# Crop scanner for greenhouse rows

**Who needs it**
- Tomato growers judge growth, fruit load and disease by walking the rows. They want pictures of every plant, every week.
- The product is a driven trolley on the heating pipes that carries cameras up the height of the crop. A worker can also ride on it.
- We build about 40 a year, each to one grower's order. Crop heights differ, so the camera height should change without a new frame.

**Pictures**
- Eight views above each other: the lowest at 0.85 m or less, the highest at 2.6 m or more, at most 340 mm apart.
- Both sides of the path in one trip in and out; the crop stands about 0.7 m from its middle. Changing sides takes at most 10 s.
- Pictures at even distances, also when wheels slip. Day and night.

**Running**
- Pipes of 51 mm at 550 mm centres, lying on slab or supports. At their ends the crown falls 10 mm, at 1 in 10.
- At least 40 m/min in mid-row; 24 V; an 8-hour shift per charge.
- It drives rows unattended, never runs off the pipes, and slows before it touches anyone.

**Worker**
- Standing surface for 1,500 N at about 1.1 m, adjustable over 250 mm or more. Any step up to it takes 1,000 N.
- One person turns it on a 3 m concrete path, with hand forces of at most 200 N.

**Limits**
- 2.7 m long, 1.0 m wide, 3.5 m high with everything moving; 400 kg.
- Through 2.8 m doors after preparation by hand, without tools.
- Damp air, dripping water, 35 °C.
- EU machinery rules.

**Cost**
- Parts and labour under €25,000 each.

## Design

**What has to be carried**

I plan on 300 kg empty. A rider adds 1,500 N, so the wheels see about 4,400 N. Below, x runs rearward from the front posts, and the mast stands ahead of them.

**1. One column of cameras looks both ways**

Two fixed columns would need sixteen cameras, lights and cables. Turning the whole mast about its own axis needs a large bearing and leaves no place for braces. I use eight cameras on arms that swing 180° over the top. The cost aim decides this.

The pitch is 305 mm. The lowest lens is at 756 mm and the highest at 2,891 mm. Each looks out from 0.2 m beside the path's middle, which leaves half a metre to the crop. With the arms upright, a lens stands 200 mm above its pivot and the next arm's hub begins at 280 mm, so they pass.

**2. One motor turns eight arms**

Eight motors would need eight brakes and end positions. Instead, cranks of 32 mm radius and links couple all arms to one shaft in the base. One row of links goes dead when the arms point up, so a second row works a quarter turn away. Its links are bowed, because straight ones would hit the pivot housings.

- Need: about 0.6 N m an arm (estimate), 8 × 0.6 = 4.8 N m.
- Given: 0.5 N m at 0.9 A × 50 × 40% worm efficiency = 10 N m.
- The drive pushes a blocked camera with at most 10 / 0.15 = 67 N at the back of its case. On the way down the arms' own weight adds up to 4.8 / 0.15 = 32 N.
- At 36°/s the change takes 5 s. The self-locking worm holds the arms.

Each arm has its own stop. Play of 0.2 mm in the links lets every arm settle on it.

**3. A mast that is stacked in pairs**

A one-piece mast would be a new part for each crop height and would not pass the doors. Each module is a folded channel of 2.28 mm aluminium 5052, 610 mm high, with two cameras. Two unequally placed dowels allow one position only. Pivot seats and locating holes are made in one jig after bending, since bend errors would upset the links' pitch.

A tower stands round the harness and the lower three modules, all but their top 204 mm. The fourth is held by two latches, R-clips, plugs and thumb screws. Without it the highest point is the radio, at 2,500 mm.

Two 28 × 2 mm braces run from the rear posts to the third module. A 1 g jolt on a 50 kg mast gives 490 / (2 × cos 51°) = 390 N in each.

**4. One roller for pipe and concrete**

Steel drums of 126 mm run on the pipes. Their 212 mm acetal flanges guide them, and carry the trolley on concrete, together with two 200 mm wheels outside the front ones. On the pipes the flanges clear the slab by 8 mm.

The rear axle is driven by chain, 19 to 10 teeth, from a bought 370 W gearmotor. Its 26 N m gives 26 / 0.063 = 412 N on the drums. Rolling drag with a rider is about 2% of 4,400 N, or 90 N. At the 750°/s that the motor can give, the speed would be 0.82 m/s. The controller holds it at 636°/s, or 0.70 m/s, for the sake of stopping (see 7).

**5. Turning on the path**

A 230 mm castor beside the chassis, with 60 mm of trail, would swing in against the pipes. I fit two fixed wheels on an axle in eccentric cams instead. Raised, they clear the floor by 5 mm. A lever sets them 9 mm below the flanges. They stand within about 40 mm of the estimated centre of mass, so they take nearly all the weight.

The lever needs 2,940 × (7 + 0.1 × 22) / 217 = 125 N. It comes to rest 8° past centre at both ends. The trolley's weight holds it there when the wheels are down, and the wheels' own weight when they are raised.

**6. Standing place**

The platform slides on four slotted 35 mm posts, on sleeves with plastic bushes. Index plungers give five heights at 70 mm steps, with the deck from 997 to 1,277 mm. The top rails' screws sit high enough in the posts to leave 6.2 mm of lift at the highest. If they sat 5 mm lower, 1.2 mm would be left, too little to let the pins in surely. A scissor lift would add a drive for a setting that rarely changes.

The 12 mm plywood spans 360 mm between tubes: 1,500 × 360 / 4 / 10,850 = 12 MPa over its full width. A foot at the free long edge loads only part of that width, so the load test must include that spot. The rear housing's lid is the step. Three ribs stiffen it. If one of them, with 50 mm of lid above it, takes the whole load at mid-span, it sees 1,000 × 660 / 4 / 3,700 = 45 MPa.

**7. Speed follows the grip**

Only the rear axle brakes, with about a third of the weight. On wet pipes, at friction 0.1, that is 0.33 m/s², or 0.23 m/s² with a rider over the front posts. The front radar leaves 1.63 m ahead of the bumper. From the motor's 0.82 m/s the trolley with that rider would need about 1.55 m, which spares only 80 mm. So full speed is 0.7 m/s. With 0.1 s of delay it stops in 0.7² / (2 × 0.23) + 0.07 = 1.14 m. Braking both axles would stop in 0.32 m, but adds a second brake that this speed makes unnecessary.

- Full speed only in mid-row, with pipe sensed at both ends.
- Slow, 160°/s, elsewhere. The front sensor looks 710 mm ahead of the front axle; a slow stop takes about 85 mm with a rider over the front posts.
- Creep, 40°/s, near an obstacle: it stops in 12 mm on concrete. The bumper yields 30 mm and the tail's safety edge 20 mm.

A sprung measuring wheel triggers the cameras, at 314 / 1,000 = 0.31 mm a pulse, so slip of the drive does not matter.

**8. Power and cables**

Two 12 V, 110 Ah batteries stand between the posts, where their 64 kg balances the mast. Electronics at 95 W, the brake at 24 W and travel at 80 W use 1.6 kWh in 8 hours, of 2.64 kWh.

One hose carries all mast cables and ends in one plug. Hubs feed the cameras, and each camera has a slack loop at its pivot. Both stop buttons, the bumper, the safety edge and the charger's contact drop the main contactor.

**Making 40 a year**

- Frame, platform and adapter: sawn tube and laser-cut steel, welded and coated. Crush tubes are welded in where bolts cross box sections.
- Mast, covers and hoods: laser-cut and folded, with bends that the brake can reach and clinch nuts in the thin sheet.
- Axles, pivots, pins and rollers: turned. The front and rear axles are ground to 24.95 mm to leave room for zinc.
- Camera cases and covers: 320 of each a year, moulded in ASA with 1° of draft. These are the only moulds.
- Pod, cap, switch box and console case: sintered PA12, without tooling.
- Bought: wheels, bearings, gearboxes, motors, plungers, sensors, controller, batteries, computer and connectors.

**Assembly and service**

1. Weld and coat the frames. Hang both axles through their open slots; fit floor and lift wheels.
2. Fit the drive, power parts and batteries.
3. Set the posts, slide the platform on, add the top rails.
4. Bolt on the adapter and nose.
5. Set the mast's base with its swing drive on the adapter. Build and test the modules on the bench; stack them, joining links and plugs at each level.
6. Close the tower and set the mast plumb with the braces.

For service, six screws free the tower's far side, and a window in each module reaches the links. One screw and one plug free an arm with its camera.

**Check against the brief**

- Views: met; eight, 764 to 2,899 mm on the pipes, 305 mm apart.
- Both sides in one trip, in 5 s: met by layout; swing time to be tested.
- Even picture distances, night pictures: to be tested.
- Camera height per order: partly met. The top module can be left off, which puts the highest of six cameras at 2,289 mm; a fifth module would exceed 3.5 m. Are six or eight views enough, or do growers need modules of another pitch?
- Pipes of 51 mm at 550 mm: met for fit, with 275 - 25.5 - 246 = 3.5 mm a side between flange and pipe; missed for climbing their ends, which needs more grip (see below).
- 40 m/min: 42 by calculation; to be tested.
- 24 V: met. 8 hours: to be tested.
- Staying on the pipes, slowing for people: going forward, stopping room suffices by calculation, with 710 - 85 = 625 mm of pipe and 1.63 - 1.14 = 0.49 m before a person to spare at worst; to be tested wet. Going backward, staying on the pipes isn't shown: the tail's sensor looks only 131 mm past the rear axle, and the pipes' last 100 mm fall at 1 in 10, which uses up a wet grip of 0.1. A stop ahead of that slope, by the measuring wheel's count, is to be worked out.
- Platform 1,500 N, step 1,000 N: to be load-tested. Adjustment: 280 mm, to be tested at the highest setting, where 6.2 mm of lift is left to let the pins in.
- Turning: met for room, with a 2.6 m swept circle; lever force of 125 N, or 125 × 400 / 300 = 167 N at the full 400 kg, to be tested, as is the push that turns it.
- Size: met; 2.38 m long, 0.85 m wide, 3.1 m high with the arms upright.
- 400 kg: 300 kg estimated without guard rails and steps; to be weighed with them.
- 2.8 m doors: met for height, 2.50 m, or 2.65 m with the longer posts that the guard rails need. Freeing the top module by hand is to be tried, since the nuts of its two plugs sit about 20 mm below the hatch's edge.
- Damp and heat: to be tested.
- Machinery rules: missed at the platform; the rest is to be assessed. Guard bars close the platform's front only to 978 mm above the deck, its sides have only the top rails, and its rear is open. The step is 670 mm above the floor, which is high. The deck needs 1.1 m guard rails and toe boards on all sides with a self-closing gate, and the climb to it needs lower steps. At the highest setting the rails reach 1,277 + 1,100 = 2,377 mm, past the top rails' underside at 2,305 mm, so the posts must grow by 150 mm. To be worked out are rails that slide with the platform past the radio's lead, which leaves the far rear post at 2,201 mm; the gate's hinges and closer; a stop that keeps the platform from rising further on the longer posts; and steps that leave the tail's safety edge and radar free within 2.7 m.
- €25,000: not costed; parts and labour are to be priced before release.

Weak spots, of which I accept the first if the wet stops pass, and the last if its pull test passes:
- One braked axle makes the speed limits essential. If the wet stops come out too long, the front axle needs a brake too.
- Climbing the pipe ends needs about 0.087 of the weight as push, while the flanges grip with 0.083. It relies on a rolling start, most of all in the wet. The driven flanges and drums need rubber treads: a rider over the front posts leaves 23% of the weight on them, so at friction 0.5 on concrete they grip with 0.5 × 0.23 = 0.115, where the climb then needs 0.1 × 0.77 + 0.02 = 0.097. To be worked out are the treads' rubber, thickness and hold: the flanges' flat rim is only 11 mm wide, acetal hardly takes glue, and a drum meets the round pipe on a small spot. Wet concrete and wet pipe are to be measured.
- A rider at the deck's edge who pulls sideways with about 350 N at 2.5 m height could tip the trolley. EN 280 reckons with 200 N from one person, which leaves a factor of 350 / 200 = 1.75. A pull test on the pipes at the highest setting must confirm it; if it fails, the chassis needs ballast.

The model that follows has no full guard rails, toe boards, gate, lower steps, longer posts or rubber treads yet. They hold up its release, as do the stop ahead of the pipes' slope going backward, the pull test and the wet stops.

design.py (build123d, millimetres) builds the pieces and their assembly, and ends with product, the parts list, where each made piece names the folder of its shop programs. Its other words: bodies: what moves as one, the first standing still; joins: how the copies of a body hold; joints: a tree, each at 0 in the pose drawn; stops: copies that meet at the end of a range; loops: pins that close a linkage; couples: gears, screws, belts and cables; followers: pushed along until they touch; rolls: how it runs on the floor; springs: their two ends; cables: drawn only; order: each copy with the way it comes from, and how far; show: about six seconds of the product at work; along: threaded on before the wire is fixed; carries: the load of its use; yearly: how many are made in a year; spec: the ratings, loads, sizes and flows of such a product; drives: what moves each axis; tools: tool points with their payload; unit: two parts of one bought reducer or screw. Part 1 of 6:

FILE: design.py
"""Greenhouse crop scanner: a mast with eight swinging cameras on a pipe rail trolley.

x runs along the row with the mast in front (-x), y across it, z up. The front posts stand at x = 0.
"""

import math
from collections import namedtuple

from build123d import *


X, Y, Z = Vector(1, 0, 0), Vector(0, 1, 0), Vector(0, 0, 1)
SIDES = (-1, 1)  # near, far
UP, DOWN = (Align.CENTER, Align.CENTER, Align.MIN), (Align.CENTER, Align.CENTER, Align.MAX)
COARSE = {3: 0.5, 4: 0.7, 5: 0.8, 6: 1, 8: 1.25, 10: 1.5, 12: 1.75, 14: 2}
CLEAR = {3: 3.4, 4: 4.5, 5: 5.5, 6: 6.6, 8: 9, 10: 11, 12: 13.5, 14: 15.5}
CLINCH_HOLE, PANEL_HOLE = 6.4, 22.3  # M5 clinch nut; 22 mm panel device to IEC 60947-5-1

# ---- Stock: sheet gauges and their inside bend radii
ALU, ALU_R = 2.28, 2.5
ALU_THICK, ALU_PLATE = 4.76, 9.53
STEEL, STEEL_R = 1.9, 2
STEEL_MID, STEEL_MID_R = 3.04, 4
STEEL_THICK, STEEL_THICK_R = 4.76, 5
STEEL_PLATE, STEEL_PLATE_R = 6.35, 7
HANGER_T, LINK_T = 7.94, 4.76
Tube = namedtuple("Tube", "wide high wall r")
Turned = namedtuple("Turned", "start outside inside edge cone", defaults=((), 0.5, None))  # outside, inside: (diameter, length) along z; cone: at the upper end
BEAM, OUTRIGGER = Tube(40, 90, 2.5, 5), Tube(70, 40, 2.5, 5)
SLEEVE, POST, BAR = Tube(40, 40, 2, 4), Tube(35, 35, 2, 4), Tube(30, 30, 2, 4)
GUIDE = Tube(45, 45, 2, 4)  # the platform's sleeves
CRUSH = {6: (10, 1.5), 8: (13, 2), 10: (16, 2.5)}  # round tube and its wall: welded in and ground flush where a bolt of that size crosses a box section
WASHER_T, LARGE_WASHER_T = {8: 1.6, 10: 2}, {6: 1.6, 8: 2}  # ISO 7089, ISO 7093
GASKET, GASKET_SQUEEZED = 3, 2  # closed-cell EPDM
NEST = 0.4  # a side, between folded pieces that go over each other: room for the bend's error and both coats

# ---- Chassis, for 51 mm heating pipes at 550 mm centres
TRACK, PIPE_D = 550, 51
HALF = 335  # half the width
BEAM_Z = 260  # underside
CHASSIS_TOP = BEAM_Z + BEAM.high
BEAM_MID, BEAM_Y = BEAM_Z + BEAM.high / 2, HALF - BEAM.wide / 2
CHASSIS_FRONT, CHASSIS_REAR = 20, 1370
CHASSIS_MID = (CHASSIS_FRONT + CHASSIS_REAR) / 2
CROSS_LENGTH = 2 * (HALF - BEAM.wide)
POST_X, POST_Y = (0, 800), 250
POST_BEAM_X = [x + (SLEEVE.wide + BEAM.wide) / 2 for x in POST_X]
BOLT_Z = 325  # bolts across the beams
OUTRIGGER_HALF = 390
FRONT_AXLE_X, REAR_AXLE_X, AXLE_Z = -(SLEEVE.wide + OUTRIGGER.wide) / 2, 1255, 106

# ---- Axles and rail rollers
AXLE_D, AXLE_GROUND = 25, 24.95  # the bores; the axles under their zinc
BEARING_BOLTS, BEARING_FLANGE, BEARING_SCREW = 99, 14, 30.8  # UCFL205
HANGER_W, HANGER_TOP, HANGER_SLOT = 70, 60, 30
FRONT_HANGER_Y, REAR_HANGER_Y = 163, 322  # inner faces
ROLLER_Y = TRACK / 2 - 67  # inner end of the hub
FLANGE_D, FLANGE_T, FLANGE_PCD = 2 * AXLE_Z, 24, 76  # it carries the trolley on concrete
RAIL_CLEAR = 8  # on the pipes, flanges and tyres clear the slab or support under them by this; the drums climb it on the pipes' sloped ends, 1 in 10
HUB_D, HUB_LENGTH, DRUM_D, DRUM_LENGTH = 50, 38, FLANGE_D - 2 * (PIPE_D - RAIL_CLEAR), 50
DRUM_RECESS_D, DRUM_RECESS = DRUM_D - 22, 32
FLANGE_CONE = (18, 12)  # in from the rim, and across: it finds the pipes from 15 mm aside
HUB_SCREW = 8  # set screw, from the hub's end
FRONT_AXLE_HALF, REAR_AXLE_HALF = 285, 366
Key = namedtuple("Key", "wide high length sunk")
AXLE_KEY, SWING_KEY = Key(8, 7, 25, 4), Key(5, 5, 25, 3)  # DIN 6885 A
KEYWAY_TOP = 15.8
ROLLER_KEY_Y = ROLLER_Y + 18

# ---- Floor wheels
FRONT_WHEEL_D, FRONT_WHEEL_W, FRONT_WHEEL_HUB, FRONT_RIM_D = 200, 50, 58, 140
FRONT_WHEEL_Z = FRONT_WHEEL_D / 2
FORK_Y, FORK_W, FORK_GAP = 350, 60, FRONT_WHEEL_HUB + 1
JOURNAL_D, CIRCLIP_GROOVE, CIRCLIP_T = 19.9, 19, 1.2  # DIN 471 20 x 1.2
SIDE_WHEEL_X, SIDE_WHEEL_D, SIDE_WHEEL_W, SIDE_WHEEL_HUB, SIDE_RIM_D = 345, 230, 60, 64, 150
BRACKET_Y, BRACKET_LENGTH, BRACKET_BOLT, BRACKET_FLANGE = 345, 340, 120, 50
BRACKET_SHOULDER, BRACKET_FOOT, BRACKET_NOTCH = 60, 100, (110, 22)
# The side wheels are lift wheels, on an axle in two eccentric cams. Raised, they clear the floor by 5 mm, and the driven flanges carry a third of the weight.
# The lever, thrown over with about 130 N, sets them down 9 mm below the flanges, and the trolley is turned on them by hand
CAM_Z, CAM_THROW, CAM_D, CAM_LENGTH, CAM_COLLAR = 113, 7, 44, 25, (52, 9)
CAM_AT, CAM_PIN = BRACKET_Y + 0.3, 17  # the collar's inner face; the cross pin inside it
LEVER_LENGTH, LEVER_W, LEVER_STOP, PAST_CENTRE = 277, 25, 48, 8  # at each end the load holds the lever on a screw head
LEVER_KNEE, LEVER_CRANK = SIDE_WHEEL_D / 2 + 10, 50  # it is cranked outward round the tyre: the grip passes 46 mm from the bracket and 56 from the beam
GRIP, GRIP_END = (32, 16, 120), 3  # wide, thick, long; its closed end

# ---- Batteries, 12 V 110 Ah
BATTERY = (170, 345, 285)
TERMINAL, TERMINAL_H = (45, 130), 18
TRAY_X, TRAY_LENGTH, TRAY_HALF, TRAY_Z = 492, 349, 176, 205
TRAY_END, TRAY_LIP = 125, 50
TRAY_BEAM_X = [TRAY_X + s * (TRAY_LENGTH + BEAM.wide) / 2 for s in SIDES]
BATTERY_X = [TRAY_X + s * BATTERY[0] / 2 for s in SIDES]
BATTERY_TOP = TRAY_Z + STEEL_MID + BATTERY[2]
STRAP_W, STRAP_PAD, STRAP_PAD_SQUEEZED = 40, 10, 7
POST_FUSE = (36, 56, 40)  # on the plus post
JUNCTION, JUNCTION_Y, CHARGER, CHARGER_Y = (96, 80, 150), -220, (50, 160, 140), -100
BOX_Z, BOX_LAP, BOX_EAR, OUTLET = 340, 50, 25, 20  # their undersides; their plates reach lower; ears from their ends
PLUG_X, PLUG_PITCH, PLUG_H = 540, 56, 100  # battery connector on the far beam
PLUG_Z = CHASSIS_TOP + STEEL_PLATE
STAY_X, STAY_LENGTH, HOSE_D, CLIP = 785, 115, 32, (26, 18)  # the clip's eye: inward and up
TIE_AT, TIE_HOLE = (638, -290, 422), 6.5  # a cable tie holds the grey hose to the near beam

# ---- Rear housing
FLOOR_X, HOUSING_FRONT, HOUSING_REAR = 840, 925, 1410
FLOOR_Z = CHASSIS_TOP + STEEL_MID
HOUSING_TOP, EAR_X, EAR_TOP = 664, 865, 525
LID_FRONT, LID_TOP, LID_LIP = 975, 670, 62
LID_SCREWS = [(1030, 635), (1355, 635)]  # x, z
LID_RIB, LID_RIB_X = (50, 30, 654), (1025, 1175, 1325)  # wide, deep, long: the lid is the step to the deck
LID_BEARER_X, LID_BEARER_Z = (995, 1403), 645  # inside both side walls
CONTROL_X, CONTROL_BOTTOM, CONTROL_LIP = (875, 972), 556, 32
CONTROL_SCREWS = [(948, 580), (948, 635)]
GUTTER_X, GUTTER_DEEP, GUTTER_HALF = (961, 989), 22, HALF + 12  # under the seam of hood and lid; its ends stand out of both sides as spouts
GUTTER_NOTCH, GUTTER_SILL = (GUTTER_X[0] - 0.5, GUTTER_X[1] + 0.5), LID_TOP - ALU - GUTTER_DEEP - 0.5  # in the side walls and the skirts
VENTS, VENT = [(x, y) for x in (950, 1360) for y in (10, 150)], (60, 8)  # in the floor, which they also drain
CONTROL_ROW, REAR_STOP_Y, KEY_SWITCH_Y, STOP_TRAVEL, SWITCH_DEPTH = 900, 230, 130, 5, 45
SWITCH_BOX, SWITCH_BOX_WALL, SWITCH_BOX_Y = (40, 180, 66), 3, 165  # it seals the backs of stop button and key switch against the hood
SWITCH_BOX_SCREWS, SWITCH_BOX_EAR, SWITCH_GLAND = 198, 18, 43  # the ears' depth; the gland below the hood
FITTING, CONDUIT_GRIP = 36, 22  # a conduit fitting stands out so far; the depth of its socket
BATTERY_CONDUIT, CONSOLE_CONDUIT = 25, 20
MAST_PORT, BATTERY_PORT, CONTROL_PORT, RADIO_PORT, SWITCH_PORT = (-300, 500), (190, 520), (-200, 400), (280, 440), (-65, 580)  # y, z in the front wall
CHARGER_PORT = (-60, 395)
EDGE, EDGE_Z, EDGE_RAIL = (35, 650, 40), 378, 10  # safety edge across the tail
EDGE_SCREWS, EDGE_LEAD = (-290, 0, 290), 190
SENSOR_D, SENSOR_BODY, SENSOR_PROUD = 30, 60, 20  # M30 radar sensors
# A pipe sensor looks down on the far pipe ahead of the front axle, and another behind the rear axle. Their faces stand 35 mm out of their nuts.
# They pass 9 mm over a pipe that lies on the path, and run 17 mm over the rails (22 at worst); 23 are assured on a round pipe
PIPE_SENSOR_Z, PIPE_SENSOR_BODY, PIPE_BRACKET_Z = PIPE_D + 9, 80, 100
BRACKET_FOOT_X, BRACKET_HALF = (-26, 33), 25  # from the sensor's axis
TAIL_SENSOR_X, TAIL_PORT = HOUSING_REAR + STEEL_PLATE + STEEL_MID - BRACKET_FOOT_X[1], (1320, -10)  # its gland in the housing's floor
FRONT_RADAR_Z, REAR_RADAR_Z = 360, 570

# ---- Travel drive and electrics
CHAIN_Y, CHAIN_PITCH, CHAIN_LINKS, AXLE_TEETH, MOTOR_TEETH = 170, 15.875, 56, 19, 10  # ISO 606 10B-1
CHAIN_C = 328.62  # between the sprockets, for that many links
FULL_SPEED, SLOW_SPEED, CREEP_SPEED = 636, 160, 40  # of the rear axle, in degrees a second; the motor could give 750, but stopping needs less
RADAR_RANGE = 2000
GEARMOTOR_AXIS, GEARMOTOR_Y, GEARMOTOR_FOOT, GEARMOTOR_SLOT = 50, 85, (70, 60), 30
GEARMOTOR_Z = FLOOR_Z + GEARMOTOR_AXIS
CHAIN_SLOPE = math.degrees(math.asin((GEARMOTOR_Z - AXLE_Z) / CHAIN_C))
GEARMOTOR_X = REAR_AXLE_X - CHAIN_C * math.cos(math.radians(CHAIN_SLOPE))
SPROCKET_KEY_Y, SPROCKET_SCREW, TOOTH_W, MOTOR_BOX = CHAIN_Y - 11, 15, 9.1, (150, 105)
GUARD_GAP, GUARD_CLEAR, GUARD_MOUTH, GUARD_FOOT = 62, 62, 217, 40  # chain case: between its cheeks; from the axle to its back, to its front at the top and at the bottom
COVER_SCREWS = [(35, 115), (35, 175)]  # x, z from the axle
Unit = namedtuple("Unit", "x y length wide high")  # a bought unit with a screw flange at each end
UNIT_EAR, UNIT_FLANGE = 8, 3
CONTROLLER, CONTACTOR, FUSE = Unit(1275, 260, 150, 90, 50), Unit(1130, 270, 60, 50, 70), Unit(1010, 290, 70, 35, 35)
BATTERY_GUARD, RELAY = Unit(1000, 225, 60, 40, 35), Unit(1010, 5, 70, 50, 40)
COMPUTER, SWITCH, CONVERTER = Unit(55, -55, 140, 105, 55), Unit(-85, -65, 60, 80, 30), Unit(75, 70, 90, 50, 25)  # in the case
CASE, CASE_LID, CASE_WALL, CASE_AT = (330, 280, 120), 30, 4, (1225, -175)
CASE_FEET, CASE_BOSS, CASE_TAP, CASE_POSTS = (260, 200), 20, 8.5, (306, 256)  # the feet are tapped blind from both sides
CASE_PORTS, CASE_PORT_Z = [34 * k for k in range(-3, 4)], 85
CARRIER = (284, 234)
BOARD, BOARD_AT, BOARD_HOLES, PCB, STANDOFF = (100, 70), (-55, 55), (90, 60), 1.6, 10
BOARD_PLUGS = [(-42, 10), (-42, -14), (42, 0), (24, -29), (-4, -29)]  # supply, motor, computer, sensors, the motor's encoder

# ---- Posts, top rails and platform
POST_LENGTH = 2040
SLOT_W, SLOT_LENGTH, SLOT_PITCH, SLOT_COUNT = 12, 32, 70, 23
PLUNGER_Z, PLUNGER_PIN, PLUNGER_THREAD, PLUNGER_TRAVEL = 1000, 10, 26, 12
FIRST_SLOT = PLUNGER_Z - PLUNGER_PIN / 2 + SLOT_LENGTH / 2 - 5 * SLOT_PITCH - BEAM_Z  # above the post's foot
RAIL_Z, RAIL_LENGTH, SPIGOT_LENGTH, SPIGOT_BOLT_Z = 2325, 860, 70, 2275  # the bolts leave the platform 6 mm of lift at its highest setting
TOP_BAR_X, TOP_BAR_HALF, CHEEK_H = 240, 270, 95
RADIO, RADIO_SCREWS = (110, 120, 115), 70
SLEEVE_Z, FRONT_SLEEVE_TOP, REAR_SLEEVE_TOP = 900, 2120, 1135
PLATFORM_Z, GUARD_Z = 1105, (1620, 2100)  # middles of the tubes
PLATFORM_MID, PLATFORM_INSIDE = sum(POST_X) / 2, 2 * POST_Y - GUIDE.wide
PLATFORM_SIDE = POST_X[1] - POST_X[0] - GUIDE.wide
PLATFORM_SIDE_Y = (PLATFORM_INSIDE + SLEEVE.wide) / 2  # flush with the sleeves inside
BUSH_FLANGE, BUSH_LENGTH, BUSH_PLAY = 3, 30, 0.5  # a plastic bush lines each end of each sleeve; between them the post runs free
CONDUIT_X, CONDUIT_CLIP = 178, (20, 12)  # the console's conduit is clipped to the near side tube; the clip's eye: ahead and out
DECK, DECK_BOLT_Y = (836, 452, 12), 170
FOOT_BUTTON_X, FOOT_BUTTON_HOLE = (130, 670), 31
CONSOLE, CONSOLE_WALL, CONSOLE_TILT = (140, 180, 98), 3, 11  # across, high, deep
CONSOLE_KNEE, CONSOLE_DROP, CONSOLE_SCREWS = 47, 45, (60, 110)
CONSOLE_PANEL_SCREWS = (124, 164)
SELECTOR_AT, DIAL_AT = (-30, -20), (30, -20)

# ---- Mast adapter, nose and odometer
ADAPTER_Y, ADAPTER_Z = 65, BEAM_Z + OUTRIGGER.high
ADAPTER_BOLTS = (-115, 0, 115)
HOOD_X, HOOD_BOTTOM, HOOD_R = (-550, -220), 165, 20
MAST_Z = ADAPTER_Z + BEAM.high + STEEL  # top of the hood
NOSE_X, NOSE_CORNER, NOSE_Z, NOSE_DECK_Z, NOSE_TOP = -935, 120, 183, 243, 303
# The nose band is the bumper. It slides back on four studs against two springs, and lets go of two switches in the first 2 mm
BUMPER_TRAVEL, BUMPER_INSIDE, NOSE_DECK_HALF = 30, HALF + 2, HALF - 2
NOSE_SET_BACK = BUMPER_TRAVEL + 2  # of the deck behind the band
BEARER_Y, BEARER_SPAN, BEARER_Z = 220, (NOSE_X + NOSE_SET_BACK + 40, HOOD_X[1] - STEEL), NOSE_DECK_Z - STEEL - BAR.high / 2
NOSE_BOLT_X = (-830, -620)
STUD_X, STUD_Z, STUD_D, STUD_LENGTH, STUD_COLLAR = (-760, -600), 222, 12, 18, (20, 3)
BUMPER_ANCHOR_X, LIMIT_SWITCH, LIMIT_SCREWS, LIMIT_PLUNGER, LIMIT_TRAVEL = -706, (40, 24, 12), 20, 8, 2
LIMIT_X = STUD_X[1] - STUD_D / 2 - LIMIT_PLUNGER - LIMIT_SWITCH[0] / 2
NOSE_PORT_Z, PIPE_SENSOR_X = 200, -765  # 710 mm ahead of the front axle
# On its lower stop the measuring wheel hangs 28 mm over the floor, 15 below the rails' crown, and rides up a pipe's end from either side: that pushes at 45 degrees, steeper than the arm.
ODO_PIVOT, ODO_LENGTH, ODO_SLOPE, ODO_LIFT = (-505, 150), 200, 21, 10
ODO_WHEEL_D, ODO_WHEEL_W, ODO_RIM_D, ODO_ARM_Y = 100, 16, 62, -TRACK / 2 - 15  # the arm's inner face
ODO_END = (ODO_LENGTH * math.cos(math.radians(ODO_SLOPE)), -ODO_LENGTH * math.sin(math.radians(ODO_SLOPE)))
ODO_STOP, ODO_TAIL, ODO_ANCHOR, SHOULDER = 35, 62, 102, 10
ENCODER_PCD, ENCODER_LENGTH, SPRING_Z = 30, 30, -8

# ---- Mast
PITCH, MODULES = 305, 4
MODULE_H = 2 * PITCH
MAST_X, MAST_DEEP, MODULE_HALF = -420, 185, 85  # front face; the sizes below count from it
DRIVE_H = 50  # drive shaft above the base plate
DRIVE_Z = MAST_Z + ALU_PLATE + DRIVE_H
BASE_H = ALU_PLATE + DRIVE_H + PITCH / 2
WALL_HALF = MODULE_HALF - ALU  # inside a module
PLATE_HALF, PLATE_REAR = WALL_HALF - 0.1, MAST_DEEP - ALU
OPENING_RIM, OPENING_HALF, OPENING_CORNER = 16, 68, 34
CORNER_X = (22, 163)
JOINT_BOLTS = [(CORNER_X[0], ADAPTER_Y), (CORNER_X[1], -ADAPTER_Y)]
JOINT_DOWELS = [(CORNER_X[0], -ADAPTER_Y), (CORNER_X[1], ADAPTER_Y - 8)]  # unlike, so that a module fits one way round only
# Spring pins locate the end plates. Their holes and the pivots' seats are made in one jig after bending, so the pitch holds to 0.15 across a joint
LOCATOR_X, LOCATOR_LENGTH, PIVOT_SEAT = 75, 10, 22.03
WINDOW, WINDOW_X, WINDOW_Z = (90, 216), 107, 295  # in a module's far wall, to reach hub and links; the third module's ends under the tower's top
WINDOW_SCREWS, WINDOW_COVER = (60, 260), (106, 280)  # about the module's middle
SIDE_SCREW_X, REAR_SCREW_Y, STRIP_SCREW_X = (55, 130), 25, 38
LATCH_X, LATCH_SCREWS, CATCH_SCREWS, LATCH_HOOK = 93, (30, 60), (18, 32), 9  # above and below the joint
HANDLE_Z, HANDLE_SPAN, HANDLE_REACH = 45, 100, 68
HUB, HUB_X, HUB_SCREWS, SOCKET, PLUG_LENGTH = (60, 30, 130), 150, 90, 10, 40
HUB_SOCKETS = (-20, 0, 20)  # camera, network, supply
CAMERA_SOCKET, SOCKET_BODY, THIN_NUT = (-30, -65), 12, 6  # in the mast's face, from the pivot
CAP_H = 22
TOWER_HALF, TOWER_H = 210, 1838
TOWER_SCREW_X, TOWER_SCREW_Z = (18, 148), [352 + 545 * k for k in range(3)]
STRIP_INNER, STRIP_OUTER, BACK_FLANGE = 45, 30, 55
PORT_D = 40  # hole for a cable grommet
TOWER_PORT, BASE_PORT, DRAIN_AT = (145, 200), (150, 150), (150, 0)  # y, z in the back; x, z in the base's far side; x, y in its floor
MAST_SOCKET, MAST_PLUG = Turned(-14, [(40, 14), (50, 4), (40, 12)]), Turned(6, [(50, 24), (42, 32)])  # the whole harness parts here
HOOD_PORT = (100, 165)  # x, y, for the leads of nose and odometer
SENSOR_BOX, SENSOR_BOX_AT, SENSOR_BOX_SCREWS = (20, 60, 150), (145, 135), 120  # y, z behind the far tower front
SENSOR_SOCKETS = [(y, z) for z in (-48, -16, 16, 48) for y in (-15, 15)]
FOOT_Y, FOOT_H, FOOT_SCREW_Y, FOOT_SCREW_Z = (92, 198), 60, (105, 145, 185), 30  # two plates on the adapter hold the tower's back
POD_X, POD_W, POD_DEEP, POD_H, POD_SLOPE, POD_WALL = 64, 126, 100, 290, 40, 3
POD_SCREWS, POD_WINDOW = [(s * 22, z) for z in (11, 272) for s in SIDES], (80, 150)
UPPER_SENSOR, LOWER_SENSOR = (32, -168), (-480, 260)  # x, y on the tower; on the hood
BRACE_Y, BRACE_FOOT_Z, BRACE_LENGTH, BRACE_SLOPE = 310, 698, 1580, 51
BRACE_D, BRACE_WALL, BRACE_PLUG, BRACE_COLLAR = 28, 2, 32, 8  # plug: from the rod end's eye
BRACE_WAY = Vector(-math.cos(math.radians(BRACE_SLOPE)), 0, math.sin(math.radians(BRACE_SLOPE)))
BRACE_TOP = Vector(POST_X[1], 0, BRACE_FOOT_Z) + BRACE_WAY * BRACE_LENGTH
BRACE_BAR_D, LUG_R, LUG_MODULE, LUG_SCREW_X = 25, 22, 2, (100, 152)  # the lugs reach through the tower's back to the third module's walls
LUG_X, LUG_Y, LUG_Z = BRACE_TOP.X - MAST_X, MODULE_HALF + ALU_PLATE / 2, BRACE_TOP.Z - MAST_Z
LUG_LEVEL = LUG_Z - BASE_H - LUG_MODULE * MODULE_H  # in its module

# ---- Swing drive and linkage; lengths along a pivot count from the mast's front face
WORM_X, WORM_RISE, WORM_RATIO, GEARBOX = 44, 30, 50, (60, 80)
GEARBOX_FEET, GEARBOX_FOOT = [(x, s * 62) for x in (0, 22) for s in SIDES], 6
MOTOR_FACE, MOTOR_FLANGE, MOTOR_LENGTH, MOTOR_PCD, MOTOR_WINDOW = 55, 5, 195, 52, 66
MOTOR_TAIL_D, MOTOR_SOCKET = 38, 181
SHAFT_D, ARM_AT, CRANK_AT = 12, -16, 106
CRANK_R, CRANK_HUB, CRANK_WEB, FLAG_R = 32, 16, 17, 52
PIN_D, PIN_SEAT, PIN_LENGTH, CLIP_AT = 8, 7, 16.5, 13.2
PIN_JOURNAL = 7.85  # the play, 0.2 each way in a link, takes up the error of the pitch, and lets every arm settle on its own stop
PLAIN_BUSH_PRESS, PLAIN_BUSH_PLAY = 0.06, 0.05  # in its reamed seat; over its nominal bore once it is pressed in
LINK_EYE, LINK_BAR, LINK_BOW, LINK_KNEE = 9, 16, 22, 16
LINK_LANES = (1.1, 1.2 + LINK_T)  # from the crank's face to the inner and the outer link
HOUSING_D, HOUSING_FLANGE, HOUSING_FLANGE_T, HOUSING_SPAN = 22, 72, 6, (-5.1, 104.6)
BRIDGE_AT, BRIDGE_MID, BRIDGE_END = 66, 40, 16  # its front face; its height in the middle and at the ends
PIVOT_SCREWS = [(0, 30), (-13, -27), (13, -27)]
STOP_R, STOP_PIN, STOP_PIN_LENGTH, STOP_SET = 18, 6, 14, 2  # a pin in the arm runs in a ring's slot, under the arm's hub; the ring is set within 2 degrees each way
ARM_HUB, ARM_FLAT = 25, 24.5

# ---- Camera
ARM_W, ARM_PAD, ARM_SCREW = 30, 56, (23, 16)  # the screws: from the case's back, and to each side
CAMERA_R = 150  # pivot to the back of the case
CAMERA, CAMERA_WALL, CAMERA_CORNER, DRAFT = (146, 76, 45), 3, 8, 1
CAMERA_SCREWS, COVER_T = (133, 63), 3.5  # at the corners and in the middle of each long side
LENS_WINDOW, LIGHT_WINDOW, LIGHT_X, PANE = 30, (24, 44), 48, 2
IMAGER_Z, IMAGER_HOLES = 19, [(-17, 17), (17, -17)]
LIGHT_BOARD, LIGHT_Z, LIGHT_HOLES, LENS_HOLE = (120, 46), 35, [(-29, -16), (29, 16)], 18
LIGHT_PLUG = (28, -14)
SKIRT, SKIRT_WALL = 10, 2  # round the lens, down to the light board: it keeps the flash out


# ======================================================================== features used by many pieces

Jig = namedtuple("Jig", "at along d depth kind pitch", defaults=("drill", None))  # kind: drill, blind, ream, tap or blind tap


def aim(at, along, across=None):
    """A place whose z axis points along."""
    return Location(Plane(origin=at, x_dir=across, z_dir=along))


def grid(size):
    return [(a * size[0] / 2, b * size[1] / 2) for a in SIDES for b in SIDES]


def ring(diameter, count, start=0):
    return [(diameter / 2 * math.cos(a), diameter / 2 * math.sin(a)) for a in (math.radians(start + 360 * k / count) for k in range(count))]


def block(x, y, z, mode=Mode.ADD):
    """A box between the limits x, y and z."""
    with Locations(tuple(sum(v) / 2 for v in (x, y, z))):
        Box(*(abs(v[1] - v[0]) for v in (x, y, z)), mode=mode)


def peg(at, along, d, length, mode=Mode.ADD):
    with Locations(aim(at, along)):
        Cylinder(d / 2, length, align=UP, mode=mode)


def pierce(spots, along, d, depth):
    with Locations(*[aim(at, along) for at in spots]):
        Cylinder(d / 2, depth, align=UP, mode=Mode.SUBTRACT)


def drill(holes):
    """The holes that are drilled, reamed or tapped in a jig. A blind thread has three pitches of core hole under it."""
    for hole in holes:
        pierce([hole.at], hole.along, hole.d, hole.depth)
        if hole.kind == "blind tap":
            pitch = hole.pitch or COARSE[hole.d]
            pierce([hole.at], hole.along, hole.d - pitch, hole.depth + 3 * pitch)


def cross_hole(way, r, z):
    """For a 4 mm spring pin, ISO 8752."""
    return Jig(way * r + Z * z, -way, 4, 2 * r)


def slab(size, r, z, height, mode=Mode.ADD):
    """A rectangle with round corners, raised from z."""
    with BuildSketch(Plane.XY.offset(z)) as outline:
        RectangleRounded(size[0], size[1], r)
    extrude(outline.sketch, height, mode=mode)


def hexagon(across, z, height, mode=Mode.ADD):
    with BuildSketch(Plane.XY.offset(z)) as outline:
        RegularPolygon(across / 2, 6, major_radius=False)
    extrude(outline.sketch, height, mode=mode)


def web(a, ra, b, rb):
    """In a sketch: two circles and the tangent faces between them."""
    a, b = Vector(a), Vector(b)
    way, turn = (b - a).normalized(), math.degrees(math.acos((ra - rb) / (b - a).length))
    right, left = way.rotate(Axis.Z, -turn), way.rotate(Axis.Z, turn)
    with BuildLine(mode=Mode.PRIVATE) as outline:
        Line(a + right * ra, b + right * rb)
        ThreePointArc(b + right * rb, b + way * rb, b + left * rb)
        Line(b + left * rb, a + left * ra)
        ThreePointArc(a + left * ra, a - way * ra, a + right * ra)
    make_face(outline.edges())


def box_tube(tube, axis, length):
    """A length of box section about the origin; it stands on its narrow or wide side as listed."""
    plane = {"X": Plane.YZ, "Y": Plane.XZ, "Z": Plane.XY}[axis]
    with BuildSketch(plane) as section:
        RectangleRounded(tube.wide, tube.high, tube.r)
        RectangleRounded(tube.wide - 2 * tube.wall, tube.high - 2 * tube.wall, tube.r - tube.wall, mode=Mode.SUBTRACT)
    extrude(section.sketch, length / 2, both=True)


def fold(plane, points, thick, r, span):
    """Folded sheet: one face runs through points, the metal lies to their left, and it spans these limits along the plane's normal."""
    face = [Vector(p) for p in points]
    lefts = [Z.cross(b - a).normalized() for a, b in zip(face, face[1:])]
    other = [p + (m + n) * (thick / (1 + m.dot(n))) for p, m, n in zip(face, lefts[:1] + lefts, lefts + lefts[-1:])]
    with BuildSketch(plane.offset(min(span))) as section:
        Polygon(*face, *other[::-1], align=None)
        for p, q, m, n in zip(face[1:], other[1:], lefts, lefts[1:]):
            outer, inner = (p, q) if m.cross(n).Z > 0 else (q, p)
            fillet(section.vertices().sort_by_distance(inner)[0], r)
            fillet(section.vertices().sort_by_distance(outer)[0], r + thick)
    extrude(section.sketch, abs(span[1] - span[0]), dir=plane.z_dir)


def contour(start, steps, edge, side):
    """Corners (r, z) of a stepped outside (side 1) or bore (side -1); its ends and proud shoulders are chamfered."""
    points, z = [], start
    for k, (d, length) in enumerate(steps):
        r = d / 2
        proud = [not 0 <= j < len(steps) or (side * (d - steps[j][0]) > 5 * edge) for j in (k - 1, k + 1)]
        points += [(r - side * edge, z), (r, z + edge)] if proud[0] else [(r, z)]
        z += length
        points += [(r, z - edge), (r - side * edge, z)] if proud[1] else [(r, z)]
    return points


def spin(shape):
    """Revolves a Turned shape about z."""
    outside = contour(shape.start, shape.outside, shape.edge, 1)
    if shape.cone:
        r, top = outside[-2][0], outside[-1][1]
        outside[-2:] = [(r, top - shape.cone[1]), (r - shape.cone[0], top)]
    inside = contour(shape.start, shape.inside, shape.edge, -1) if shape.inside else [(0, outside[0][1]), (0, outside[-1][1])]
    with BuildSketch(Plane.XZ) as section:
        Polygon(*outside, *inside[::-1], align=None)
    revolve(section.sketch, Axis.Z)


def key_seat(key, shaft, z, across=X):
    with BuildSketch(Plane(origin=across * (shaft / 2 - key.sunk) + Z * z, x_dir=Z, z_dir=across)) as seat:
        SlotOverall(key.length, key.wide)
    extrude(seat.sketch, key.sunk, mode=Mode.SUBTRACT)


# ======================================================================== chassis

def make_crush_tube(bolt, length):
    d, wall = CRUSH[bolt]
    with BuildPart() as tube:
        Cylinder(d / 2, length, align=DOWN)
        Cylinder(d / 2 - wall, length, align=DOWN, mode=Mode.SUBTRACT)
    return tube.part


BRACKET_BOLTS = [SIDE_WHEEL_X + s * BRACKET_BOLT for s in SIDES]
SIDE_BEAM_BOLTS = ([*BRACKET_BOLTS, STAY_X], BRACKET_BOLTS)
NEAR_BEAM_HOLES, FAR_BEAM_HOLES = ([Jig((x - CHASSIS_MID, 0, BEAM.high / 2), -Z, CRUSH[10][0], BEAM.high) for x in row] for row in SIDE_BEAM_BOLTS)
NEAR_BEAM_HOLES.append(Jig((TIE_AT[0] - CHASSIS_MID, 0, BEAM.high / 2), -Z, TIE_HOLE, BEAM.wall))


def make_near_beam():
    with BuildPart() as beam:
        box_tube(BEAM, "X", CHASSIS_REAR - CHASSIS_FRONT)
        drill(NEAR_BEAM_HOLES)
    return beam.part


def make_far_beam():
    with BuildPart() as beam:
        box_tube(BEAM, "X", CHASSIS_REAR - CHASSIS_FRONT)
        drill(FAR_BEAM_HOLES)
    return beam.part


FRONT_BEAM_BOLTS, POST_BEAM_BOLTS = (-POST_Y, *ADAPTER_BOLTS, POST_Y), (-POST_Y, POST_Y)
FRONT_BEAM_HOLES, POST_BEAM_HOLES = ([Jig((BEAM.wide / 2, y, BOLT_Z - BEAM_MID), -X, CRUSH[10][0], BEAM.wide) for y in row] for row in (FRONT_BEAM_BOLTS, POST_BEAM_BOLTS))


def make_front_beam():
    with BuildPart() as beam:
        box_tube(BEAM, "Y", CROSS_LENGTH)
        drill(FRONT_BEAM_HOLES)
    return beam.part


def make_post_beam():
    with BuildPart() as beam:
        box_tube(BEAM, "Y", CROSS_LENGTH)
        drill(POST_BEAM_HOLES)
    return beam.part


TRAY_BEAM_HOLES = [Jig((0, 0, BEAM.high / 2), -Z, CRUSH[8][0], BEAM.high)]


def make_tray_beam():
    with BuildPart() as beam:
        box_tube(BEAM, "Y", CROSS_LENGTH)
        drill(TRAY_BEAM_HOLES)
    return beam.part


def make_rear_beam():
    with BuildPart() as beam:
        box_tube(BEAM, "Y", 2 * HALF)
    return beam.part


MOTOR_BEARER_SPAN = (POST_BEAM_X[1] + BEAM.wide / 2, CHASSIS_REAR)


def make_motor_bearer():
    """Under the housing's floor, it takes the pull of the chain."""
    with BuildPart() as bar:
        box_tube(BAR, "X", MOTOR_BEARER_SPAN[1] - MOTOR_BEARER_SPAN[0])
    return bar.part


def box_ears(size):
    """y, z of a hung box's four screws, from the middle of its underside."""
    return [(s * (size[1] / 2 + UNIT_EAR), z) for s in SIDES for z in (BOX_EAR, size[2] - BOX_EAR)]


def box_plate_holes(size):
    return [Jig((STEEL_THICK, y, z), -X, 4, STEEL_THICK, "tap") for y, z in box_ears(size)]


def box_plate(size):
    with BuildSketch(Plane.YZ) as outline:
        with Locations((0, (size[2] - BOX_LAP) / 2)):
            RectangleRounded(size[1] + 4 * UNIT_EAR, size[2] + BOX_LAP, 6)
        with Locations((0, size[2] / 2)):
            RectangleRounded(size[1] - 30, size[2] - 60, 10, mode=Mode.SUBTRACT)
    extrude(outline.sketch, STEEL_THICK)
    drill(box_plate_holes(size))


def make_junction_plate():
    with BuildPart() as plate:
        box_plate(JUNCTION)
    return plate.part


def make_charger_plate():
    with BuildPart() as plate:
        box_plate(CHARGER)
    return plate.part


CONNECTOR_PAD_HOLES = [Jig((s * PLUG_PITCH / 2, 0, STEEL_PLATE), -Z, 5, STEEL_PLATE, "tap") for s in SIDES]


def make_connector_pad():
    with BuildPart() as pad:
        slab((PLUG_PITCH + 20, 24), 4, 0, STEEL_PLATE)
        drill(CONNECTOR_PAD_HOLES)
    return pad.part


def make_outrigger():
    with BuildPart() as beam:
        box_tube(OUTRIGGER, "Y", 2 * OUTRIGGER_HALF)
    return beam.part


POST_SOCKET_HOLES = [Jig((SLEEVE.wide / 2, 0, BOLT_Z - BEAM_MID), -X, CLEAR[10], SLEEVE.wide)]


def make_post_socket():
    with BuildPart() as socket:
        box_tube(SLEEVE, "Z", BEAM.high)
        drill(POST_SOCKET_HOLES)
    return socket.part


def make_axle_hanger():
    """Takes a UCFL205 bearing unit; the axle goes in through the slot."""
    drop = BEAM_Z - AXLE_Z
    with BuildPart() as hanger:
        with BuildSketch() as outline:
            Polygon((-HANGER_W / 2, -HANGER_W), (HANGER_W / 2, -HANGER_W), (HANGER_W / 2, HANGER_W), (HANGER_TOP / 2, drop), (-HANGER_TOP / 2, drop), (-HANGER_W / 2, HANGER_W), align=None)
            fillet(outline.vertices().group_by(Axis.Y)[0], 20)
            with Locations((HANGER_W / 2, 0)):
                SlotCenterToCenter(HANGER_W, HANGER_SLOT, mode=Mode.SUBTRACT)
            with Locations(*[(0, s * BEARING_BOLTS / 2) for s in SIDES]):
                Circle(CLEAR[14] / 2, mode=Mode.SUBTRACT)
        extrude(amount=HANGER_T)
    return hanger.part


def make_fork_leg():
    with BuildPart() as leg:
        with BuildSketch():
            Rectangle(FORK_W, BEAM_Z - FRONT_WHEEL_Z, align=(Align.CENTER, Align.MIN))
            Circle(FORK_W / 2)
            Circle(JOURNAL_D / 2 + 0.25, mode=Mode.SUBTRACT)
        extrude(amount=STEEL_THICK)
    return leg.part


def make_battery_tray():
    x, bend = TRAY_LENGTH / 2, STEEL_MID + STEEL_MID_R
    with BuildPart() as tray:
        fold(Plane.XZ, [(-x, TRAY_END), (-x, 0), (x, 0), (x, TRAY_END)], STEEL_MID, STEEL_MID_R, (bend - TRAY_HALF, TRAY_HALF - bend))
        fold(Plane.YZ, [(-TRAY_HALF, TRAY_LIP), (-TRAY_HALF, 0), (TRAY_HALF, 0), (TRAY_HALF, TRAY_LIP)], STEEL_MID, STEEL_MID_R, (bend - x, x - bend))
    return tray.part


def make_battery_strap():
    foot, leg, high = TRAY_LENGTH / 2 + BEAM.wide - 3, BATTERY[0] + 1, BATTERY_TOP + STRAP_PAD_SQUEEZED - CHASSIS_TOP
    with BuildPart() as strap:
        fold(Plane.XZ, [(-foot, 0), (-leg, 0), (-leg, high), (leg, high), (leg, 0), (foot, 0)], STEEL, STEEL_R, (-STRAP_W / 2, STRAP_W / 2))
        pierce([(x - TRAY_X, 0, 0) for x in TRAY_BEAM_X], Z, CLEAR[8], STEEL)
    return strap.part


# ======================================================================== axles and wheels

FRONT_AXLE = Turned(-FRONT_AXLE_HALF, [(AXLE_GROUND, 2 * FRONT_AXLE_HALF)], edge=1)
REAR_AXLE = Turned(-REAR_AXLE_HALF, [(AXLE_GROUND, 2 * REAR_AXLE_HALF)], edge=1)
REAR_AXLE_KEYS = (-ROLLER_KEY_Y, SPROCKET_KEY_Y, ROLLER_KEY_Y)


def make_front_axle():
    with BuildPart() as axle:
        spin(FRONT_AXLE)
    return axle.part


def make_rear_axle():
    with BuildPart() as axle:
        spin(REAR_AXLE)
        for z in REAR_AXLE_KEYS:
            key_seat(AXLE_KEY, AXLE_D, z)
    return axle.part


DRUM = Turned(0, [(HUB_D, HUB_LENGTH), (DRUM_D, DRUM_LENGTH)], [(AXLE_D, HUB_LENGTH + DRUM_LENGTH - DRUM_RECESS), (DRUM_RECESS_D, DRUM_RECESS)], 1)
DRUM_HOLES = [
    *[Jig((x, y, HUB_LENGTH), Z, 8, DRUM_LENGTH - DRUM_RECESS, "tap") for x, y in ring(FLANGE_PCD, 3)],
    Jig((0, HUB_D / 2, HUB_SCREW), -Y, 8, HUB_D / 2 - 11, "tap"),
]


def make_roller_drum():
    with BuildPart() as drum:
        spin(DRUM)
        block((0, KEYWAY_TOP), (-AXLE_KEY.wide / 2, AXLE_KEY.wide / 2), (0, HUB_LENGTH + DRUM_LENGTH), Mode.SUBTRACT)
        drill(DRUM_HOLES)
    return drum.part


FLANGE = Turned(0, [(FLANGE_D, FLANGE_T)], [(HUB_D + 0.3, FLANGE_T)], 1, FLANGE_CONE)
FLANGE_HOLES = [Jig((x, y, 0), Z, CLEAR[8], FLANGE_T) for x, y in ring(FLANGE_PCD, 3)]


def make_roller_flange():
    with BuildPart() as flange:
        spin(FLANGE)
        drill(FLANGE_HOLES)
    return flange.part


FORK_WIDE, PIN_FLOAT = FORK_GAP + 2 * STEEL_THICK, 1.2  # the float outlasts welding and coating
WHEEL_PIN = Turned(-6, [(30, 6), (JOURNAL_D, FORK_WIDE + PIN_FLOAT), (CIRCLIP_GROOVE, CIRCLIP_T + 0.1), (JOURNAL_D, 3)], edge=0.8)


def make_wheel_pin():
    with BuildPart() as pin:
        spin(WHEEL_PIN)
    return pin.part


SIDE_WHEEL_AT = CAM_AT + CAM_COLLAR[1] + 0.2
SIDE_GROOVE_AT = SIDE_WHEEL_AT + SIDE_WHEEL_HUB + 0.3
SIDE_AXLE_END = [(CIRCLIP_GROOVE, CIRCLIP_T + 0.1), (JOURNAL_D, 3)]
SIDE_AXLE = Turned(-SIDE_GROOVE_AT - sum(length for d, length in SIDE_AXLE_END), [*SIDE_AXLE_END[::-1], (JOURNAL_D, 2 * SIDE_GROOVE_AT), *SIDE_AXLE_END], edge=0.8)
SIDE_AXLE_HOLES = [cross_hole(Y, JOURNAL_D / 2, s * (CAM_AT - CAM_PIN)) for s in SIDES]


def make_side_axle():
    with BuildPart() as axle:
        spin(SIDE_AXLE)
        drill(SIDE_AXLE_HOLES)
    return axle.part


LIFT_CAM = Turned(-CAM_LENGTH, [(CAM_D, CAM_LENGTH), CAM_COLLAR], edge=0.8)
LIFT_CAM_HOLES = [cross_hole(Y, CAM_D / 2, -CAM_PIN), Jig((0, CAM_THROW, CAM_COLLAR[1]), -Z, 20, CAM_LENGTH + CAM_COLLAR[1], "ream")]


def make_lift_cam():
    """It turns, greased, in the wheel bracket."""
    with BuildPart() as cam:
        spin(LIFT_CAM)
        drill(LIFT_CAM_HOLES)
    return cam.part


def make_lift_lever():
    knee = LEVER_KNEE + STEEL_PLATE
    with BuildPart() as lever:
        fold(Plane.XZ, [(0, 0), (knee, 0), (knee, LEVER_CRANK), (LEVER_LENGTH, LEVER_CRANK)], STEEL_PLATE, STEEL_PLATE_R, (-LEVER_W / 2, LEVER_W / 2))
        Cylinder(CAM_COLLAR[0] / 2 + 8, STEEL_PLATE, align=UP)
        pierce([(0, 0, 0)], Z, CAM_COLLAR[0] + 0.3, STEEL_PLATE)
    return lever.part


def make_lever_grip():
    """The lever's end lies on z = 0, and the mouth toward -z."""
    with BuildPart() as grip:
        slab(GRIP, GRIP[1] / 2 - 1, GRIP_END, -GRIP[2])
        fillet(grip.edges().group_by(Axis.Z)[-1], GRIP_END)
        Box(LEVER_W - 0.4, STEEL_PLATE - 0.3, GRIP[2], align=DOWN, mode=Mode.SUBTRACT)  # it stretches over the bar
    return grip.part


LEVER_REST = Vector(LEVER_STOP, -(LEVER_W + 13) / 2).rotate(Axis.Z, -PAST_CENTRE)  # the head of an M8 cap screw, from the cam's axis
WHEEL_BRACKET_HOLES = [Jig((s * LEVER_REST.X, 0, CAM_Z - BEAM_Z + LEVER_REST.Y), Y, 8, STEEL_PLATE, "tap") for s in SIDES]


def make_wheel_bracket():
    """The origin lies on the top outer corner; the flange goes under the side beam toward +y."""
    half, cam = BRACKET_LENGTH / 2, CAM_Z - BEAM_Z
    bottom = cam - 40
    with BuildPart() as bracket:
        fold(Plane.YZ, [(BRACKET_FLANGE, 0), (0, 0), (0, bottom)], STEEL_PLATE, STEEL_PLATE_R, (-half, half))
        with BuildSketch(Plane.XZ):
            for s in SIDES:
                Polygon((s * half, -BRACKET_SHOULDER), (s * half, bottom), (s * BRACKET_FOOT / 2, bottom), align=None)
            with Locations((0, cam)):
                Circle(CAM_D / 2 + 0.2)
            RectangleRounded(BRACKET_NOTCH[0], 2 * BRACKET_NOTCH[1], 6)
        extrude(amount=BRACKET_FLANGE, both=True, mode=Mode.SUBTRACT)
        pierce([(s * BRACKET_BOLT, BRACKET_Y - BEAM_Y, 0) for s in SIDES], -Z, CLEAR[10], STEEL_PLATE)
        drill(WHEEL_BRACKET_HOLES)
    return bracket.part


GUARD_TOP = CHASSIS_TOP - AXLE_Z
COVER_HALF = GUARD_GAP / 2 + 2 * STEEL + NEST
GUARD_OUTLINE = [(-GUARD_MOUTH, GUARD_TOP), (-GUARD_FOOT, -GUARD_CLEAR), (GUARD_CLEAR, -GUARD_CLEAR)]  # from the axle


def make_chain_case_cheek():
    """The axle goes in through the slot, which the cover closes."""
    with BuildPart() as cheek:
        with BuildSketch() as outline:
            Polygon(*GUARD_OUTLINE, (GUARD_CLEAR, GUARD_TOP), align=None)
            fillet(outline.vertices().sort_by_distance(GUARD_OUTLINE[1])[0], STEEL + STEEL_R)
            with Locations((GUARD_CLEAR / 2, 0)):
                SlotCenterToCenter(GUARD_CLEAR, HANGER_SLOT, mode=Mode.SUBTRACT)
            with Locations(*COVER_SCREWS):
                Circle(CLINCH_HOLE / 2, mode=Mode.SUBTRACT)
        extrude(amount=STEEL)
    return cheek.part


def make_chain_case_wall():
    top, knee, end = (Vector(at) for at in GUARD_OUTLINE)
    with BuildPart() as wall:
        fold(Plane.XY, [top + (knee - top).normalized() * STEEL, knee, end], STEEL, STEEL_R, (0, GUARD_GAP))
    return wall.part


def make_chain_cover():
    half, back = COVER_HALF, GUARD_CLEAR + STEEL + STEEL_R
    with BuildPart() as cover:
        fold(Plane.XY, [(0, -half), (back, -half), (back, half), (0, half)], STEEL, STEEL_R, (-GUARD_CLEAR, GUARD_TOP - 1))
        pierce([(0, -half, 0)], Y, HANGER_SLOT, 2 * half)
        pierce([(x, -half, z) for x, z in COVER_SCREWS], Y, CLEAR[5], 2 * half)
    return cover.part


HOSE_STAY = Turned(0, [(20, STAY_LENGTH)])
HOSE_STAY_HOLES = [Jig((0, 0, 0), Z, 10, 24, "blind tap"), Jig((0, 0, STAY_LENGTH), -Z, 8, 14, "blind tap")]


def make_hose_stay():
    with BuildPart() as stay:
        spin(HOSE_STAY)
        drill(HOSE_STAY_HOLES)
    return stay.part


# ======================================================================== rear housing; its pieces count x from the front wall

def ears(unit):
    return [(unit.x + s * (unit.length / 2 + UNIT_EAR), unit.y) for s in SIDES]


FLOOR_UNITS = {"Traction controller": CONTROLLER, "Contactor": CONTACTOR, "Main fuse": FUSE, "Battery guard": BATTERY_GUARD, "Safety relay": RELAY}
FLOOR_NUTS = [at for unit in FLOOR_UNITS.values() for at in ears(unit)]
GLAND_PORTS = (CONTROL_PORT, RADIO_PORT, SWITCH_PORT, CHARGER_PORT)
LID_HALF = HALF + NEST + ALU


def make_housing_floor():
    with BuildPart() as floor:
        with BuildSketch():
            with Locations((FLOOR_X - HOUSING_FRONT, 0)):
                Rectangle(HOUSING_REAR - FLOOR_X, 2 * HALF, align=(Align.MIN, Align.CENTER))
            with Locations((GEARMOTOR_X - HOUSING_FRONT + 22, CHAIN_Y)):
                RectangleRounded(140, 36, 8, mode=Mode.SUBTRACT)  # for the chain
            with Locations((GEARMOTOR_X - HOUSING_FRONT, GEARMOTOR_Y)):
                with Locations(*grid(GEARMOTOR_FOOT)):
                    SlotCenterToCenter(GEARMOTOR_SLOT, CLEAR[8], mode=Mode.SUBTRACT)  # to tension it
            with Locations((CASE_AT[0] - HOUSING_FRONT, CASE_AT[1])):
                with Locations(*grid(CASE_FEET)):
                    Circle(CLEAR[5] / 2, mode=Mode.SUBTRACT)
            with Locations((-HOUSING_FRONT, 0)):
                with Locations(*FLOOR_NUTS):
                    Circle(CLINCH_HOLE / 2, mode=Mode.SUBTRACT)
                with Locations(*VENTS):
                    SlotCenterToCenter(*VENT, rotation=90, mode=Mode.SUBTRACT)
                with Locations(TAIL_PORT):
                    Circle(12.3 / 2, mode=Mode.SUBTRACT)
        extrude(amount=STEEL_MID)
    return floor.part

def make_housing_wall():
    ear, rear, high = EAR_X - HOUSING_FRONT, HOUSING_REAR - HOUSING_FRONT, HOUSING_TOP - FLOOR_Z
    with BuildPart() as wall:
        fold(Plane.XY, [(ear, -HALF), (rear, -HALF), (rear, HALF), (ear, HALF)], STEEL, STEEL_R, (0, high))
        block((ear, -5), (-HALF, HALF), (EAR_TOP - FLOOR_Z, high), Mode.SUBTRACT)
        block([x - HOUSING_FRONT for x in GUTTER_NOTCH], (-HALF, HALF), (GUTTER_SILL - FLOOR_Z, high), Mode.SUBTRACT)
        pierce([(x - HOUSING_FRONT, -HALF, z - FLOOR_Z) for x, z in LID_SCREWS + CONTROL_SCREWS], Y, CLINCH_HOLE, 2 * HALF)
        pierce([(rear, y, EDGE_Z - FLOOR_Z) for y in EDGE_SCREWS], -X, CLEAR[5], STEEL)
        pierce([(rear, EDGE_LEAD, EDGE_Z - FLOOR_Z)], -X, 10, STEEL)
        pierce([(rear, 0, REAR_RADAR_Z - FLOOR_Z)], -X, SENSOR_D + 0.3, STEEL)
    return wall.part


def make_lid_bearer():
    with BuildPart() as bearer:
        block([x - HOUSING_FRONT for x in LID_BEARER_X], (0, LID_TOP - ALU - LID_BEARER_Z), (0, STEEL_THICK))
    return bearer.part


def make_housing_front():
    with BuildPart() as front:
        with BuildSketch(Plane.YZ):
            Rectangle(2 * (HALF - STEEL), HOUSING_TOP - FLOOR_Z, align=(Align.CENTER, Align.MIN))
            for (y, z), d in ((MAST_PORT, HOSE_D), (BATTERY_PORT, BATTERY_CONDUIT), *[(port, 20) for port in GLAND_PORTS]):
                with Locations((y, z - FLOOR_Z)):
                    Circle(d / 2 + 0.15, mode=Mode.SUBTRACT)
        extrude(amount=STEEL)
    return front.part


def make_housing_lid():
    y, front, rear, bend = LID_HALF, LID_FRONT - HOUSING_FRONT, HOUSING_REAR - HOUSING_FRONT + ALU + 0.5, ALU + ALU_R
    with BuildPart() as lid:
        fold(Plane.YZ, [(y, -LID_LIP), (y, 0), (-y, 0), (-y, -LID_LIP)], ALU, ALU_R, (GUTTER_NOTCH[1] - HOUSING_FRONT, rear - bend))
        fold(Plane.XZ, [(rear, -LID_LIP), (rear, 0), (front, 0)], ALU, ALU_R, (bend - y, y - bend))
        pierce([(x - HOUSING_FRONT, -y, z - LID_TOP) for x, z in LID_SCREWS], Y, CLEAR[5], 2 * y)
    return lid.part


def make_lid_rib():
    """It hangs from z = 0, and is stitch-welded to the lid."""
    x, deep, y = LID_RIB[0] / 2, LID_RIB[1], LID_RIB[2] / 2
    with BuildPart() as rib:
        fold(Plane.XZ, [(-x, 0), (-x, -deep), (x, -deep), (x, 0)], ALU, ALU_R, (-y, y))
    return rib.part


def make_control_hood():
    y, bend, bottom = LID_HALF, ALU + ALU_R, CONTROL_BOTTOM - LID_TOP
    front, rear = (x - HOUSING_FRONT for x in CONTROL_X)
    with BuildPart() as hood:
        fold(Plane.YZ, [(y, bottom), (y, 0), (-y, 0), (-y, bottom)], ALU, ALU_R, (front + bend, rear))
        fold(Plane.XZ, [(rear, 0), (front, 0), (front, -CONTROL_LIP)], ALU, ALU_R, (bend - y, y - bend))
        with BuildSketch(Plane.XZ):
            Polygon((front + bend, -CONTROL_LIP), (front + bend, bottom), (-2, bottom), align=None)
        extrude(amount=y, both=True, mode=Mode.SUBTRACT)
        for s in SIDES:
            block((GUTTER_NOTCH[0] - HOUSING_FRONT, rear), (s * (y - bend), s * y), (GUTTER_SILL - LID_TOP, 0), Mode.SUBTRACT)
        pierce([(x - HOUSING_FRONT, -y, z - LID_TOP) for x, z in CONTROL_SCREWS], Y, CLEAR[5], 2 * y)
        pierce([(CONTROL_ROW - HOUSING_FRONT, v, 0) for v in (REAR_STOP_Y, KEY_SWITCH_Y)], -Z, PANEL_HOLE, ALU)
        pierce([(CONTROL_ROW - HOUSING_FRONT, SWITCH_BOX_Y + v, 0) for _, v in SWITCH_BOX_EARS], -Z, 4.5, ALU)
    return hood.part


SWITCH_BOX_EARS = [(0, s * SWITCH_BOX_SCREWS / 2) for s in SIDES]
SWITCH_ROOM = [size - 2 * SWITCH_BOX_WALL for size in SWITCH_BOX[:2]]


def make_switch_box():
    """The hood's underside lies on z = 0."""
    with BuildPart() as box:
        slab(SWITCH_BOX, 6, -GASKET_SQUEEZED, -SWITCH_BOX[2])
        fillet(box.edges().group_by(Axis.Z)[0], 3)
        slab((14, SWITCH_BOX_SCREWS + 14), 6, -GASKET_SQUEEZED, -SWITCH_BOX_EAR)
        slab(SWITCH_ROOM, 3, -GASKET_SQUEEZED, SWITCH_BOX_WALL - SWITCH_BOX[2], Mode.SUBTRACT)
        with Locations(*SWITCH_BOX_EARS):
            Cylinder(6, GASKET_SQUEEZED, align=DOWN)  # they set the gasket's squeeze
        pierce([(x, y, 0) for x, y in SWITCH_BOX_EARS], -Z, 3.4, 16)
        pierce([(0, -SWITCH_BOX[1] / 2, -SWITCH_GLAND)], Y, 20.4, SWITCH_BOX_WALL)
    return box.part


def make_switch_box_gasket():
    with BuildPart() as gasket:
        slab(SWITCH_BOX, 6, 0, GASKET)
        slab(SWITCH_ROOM, 3, 0, GASKET, Mode.SUBTRACT)
    return gasket.part


def make_gutter():
    """It hangs from z = 0, and leads wash water out through both side walls."""
    front, rear = (x - HOUSING_FRONT for x in GUTTER_X)
    with BuildPart() as gutter:
        fold(Plane.XZ, [(front, 0), (front, -GUTTER_DEEP), (rear, -GUTTER_DEEP), (rear, -1)], ALU, ALU_R, (-GUTTER_HALF, GUTTER_HALF))
    return gutter.part


CARRIER_HOLES = [
    *[Jig((x, y, ALU_THICK), -Z, 4, ALU_THICK, "tap") for unit in (COMPUTER, SWITCH, CONVERTER) for x, y in ears(unit)],
    *[Jig((BOARD_AT[0] + x, BOARD_AT[1] + y, ALU_THICK), -Z, 3, ALU_THICK, "tap") for x, y in grid(BOARD_HOLES)],
]


def make_carrier_plate():
    with BuildPart() as plate:
        slab(CARRIER, 10, 0, ALU_THICK)
        pierce([(x, y, 0) for x, y in grid(CASE_FEET)], Z, CLEAR[5], ALU_THICK)
        drill(CARRIER_HOLES)
    return plate.part


def make_swing_board():
    with BuildPart() as board:
        block((-BOARD[0] / 2, BOARD[0] / 2), (-BOARD[1] / 2, BOARD[1] / 2), (0, PCB))
        pierce([(x, y, 0) for x, y in grid(BOARD_HOLES)], Z, 3.2, PCB)
    return board.part


# ======================================================================== posts, top rails and platform

POST_HOLES = [
    Jig((POST.wide / 2, 0, BOLT_Z - BEAM_Z), -X, CRUSH[10][0], POST.wide),
    Jig((0, POST.wide / 2, BRACE_FOOT_Z - BEAM_Z), -Y, CRUSH[10][0], POST.wide),
    Jig((0, POST.wide / 2, SPIGOT_BOLT_Z - BEAM_Z), -Y, CLEAR[6], POST.wide),
]


def make_post():
    """Stands on z = 0; the slots face +y."""
    with BuildPart() as blank:
        box_tube(POST, "Z", POST_LENGTH)
    with BuildPart() as post:
        with Locations((0, 0, POST_LENGTH / 2)):
            add(blank.part)
        with BuildSketch(Plane.XZ.offset(-POST.wide / 2)):
            with Locations(*[(0, FIRST_SLOT + k * SLOT_PITCH) for k in range(SLOT_COUNT)]):
                SlotOverall(SLOT_LENGTH, SLOT_W, rotation=90)
        extrude(amount=POST.wall, mode=Mode.SUBTRACT)
        drill(POST_HOLES)
    return post.part


TOP_RAIL_HOLES = [Jig((TOP_BAR_X - PLATFORM_MID, 0, SLEEVE.high / 2), -Z, CRUSH[8][0], SLEEVE.high)]


def make_top_rail():
    with BuildPart() as rail:
        box_tube(SLEEVE, "X", RAIL_LENGTH)
        drill(TOP_RAIL_HOLES)
    return rail.part


SPIGOT_Z = RAIL_Z - (SLEEVE.high + SPIGOT_LENGTH) / 2
RAIL_SPIGOT_HOLES = [Jig((0, BAR.wide / 2, SPIGOT_BOLT_Z - SPIGOT_Z), -Y, CRUSH[6][0], BAR.wide)]
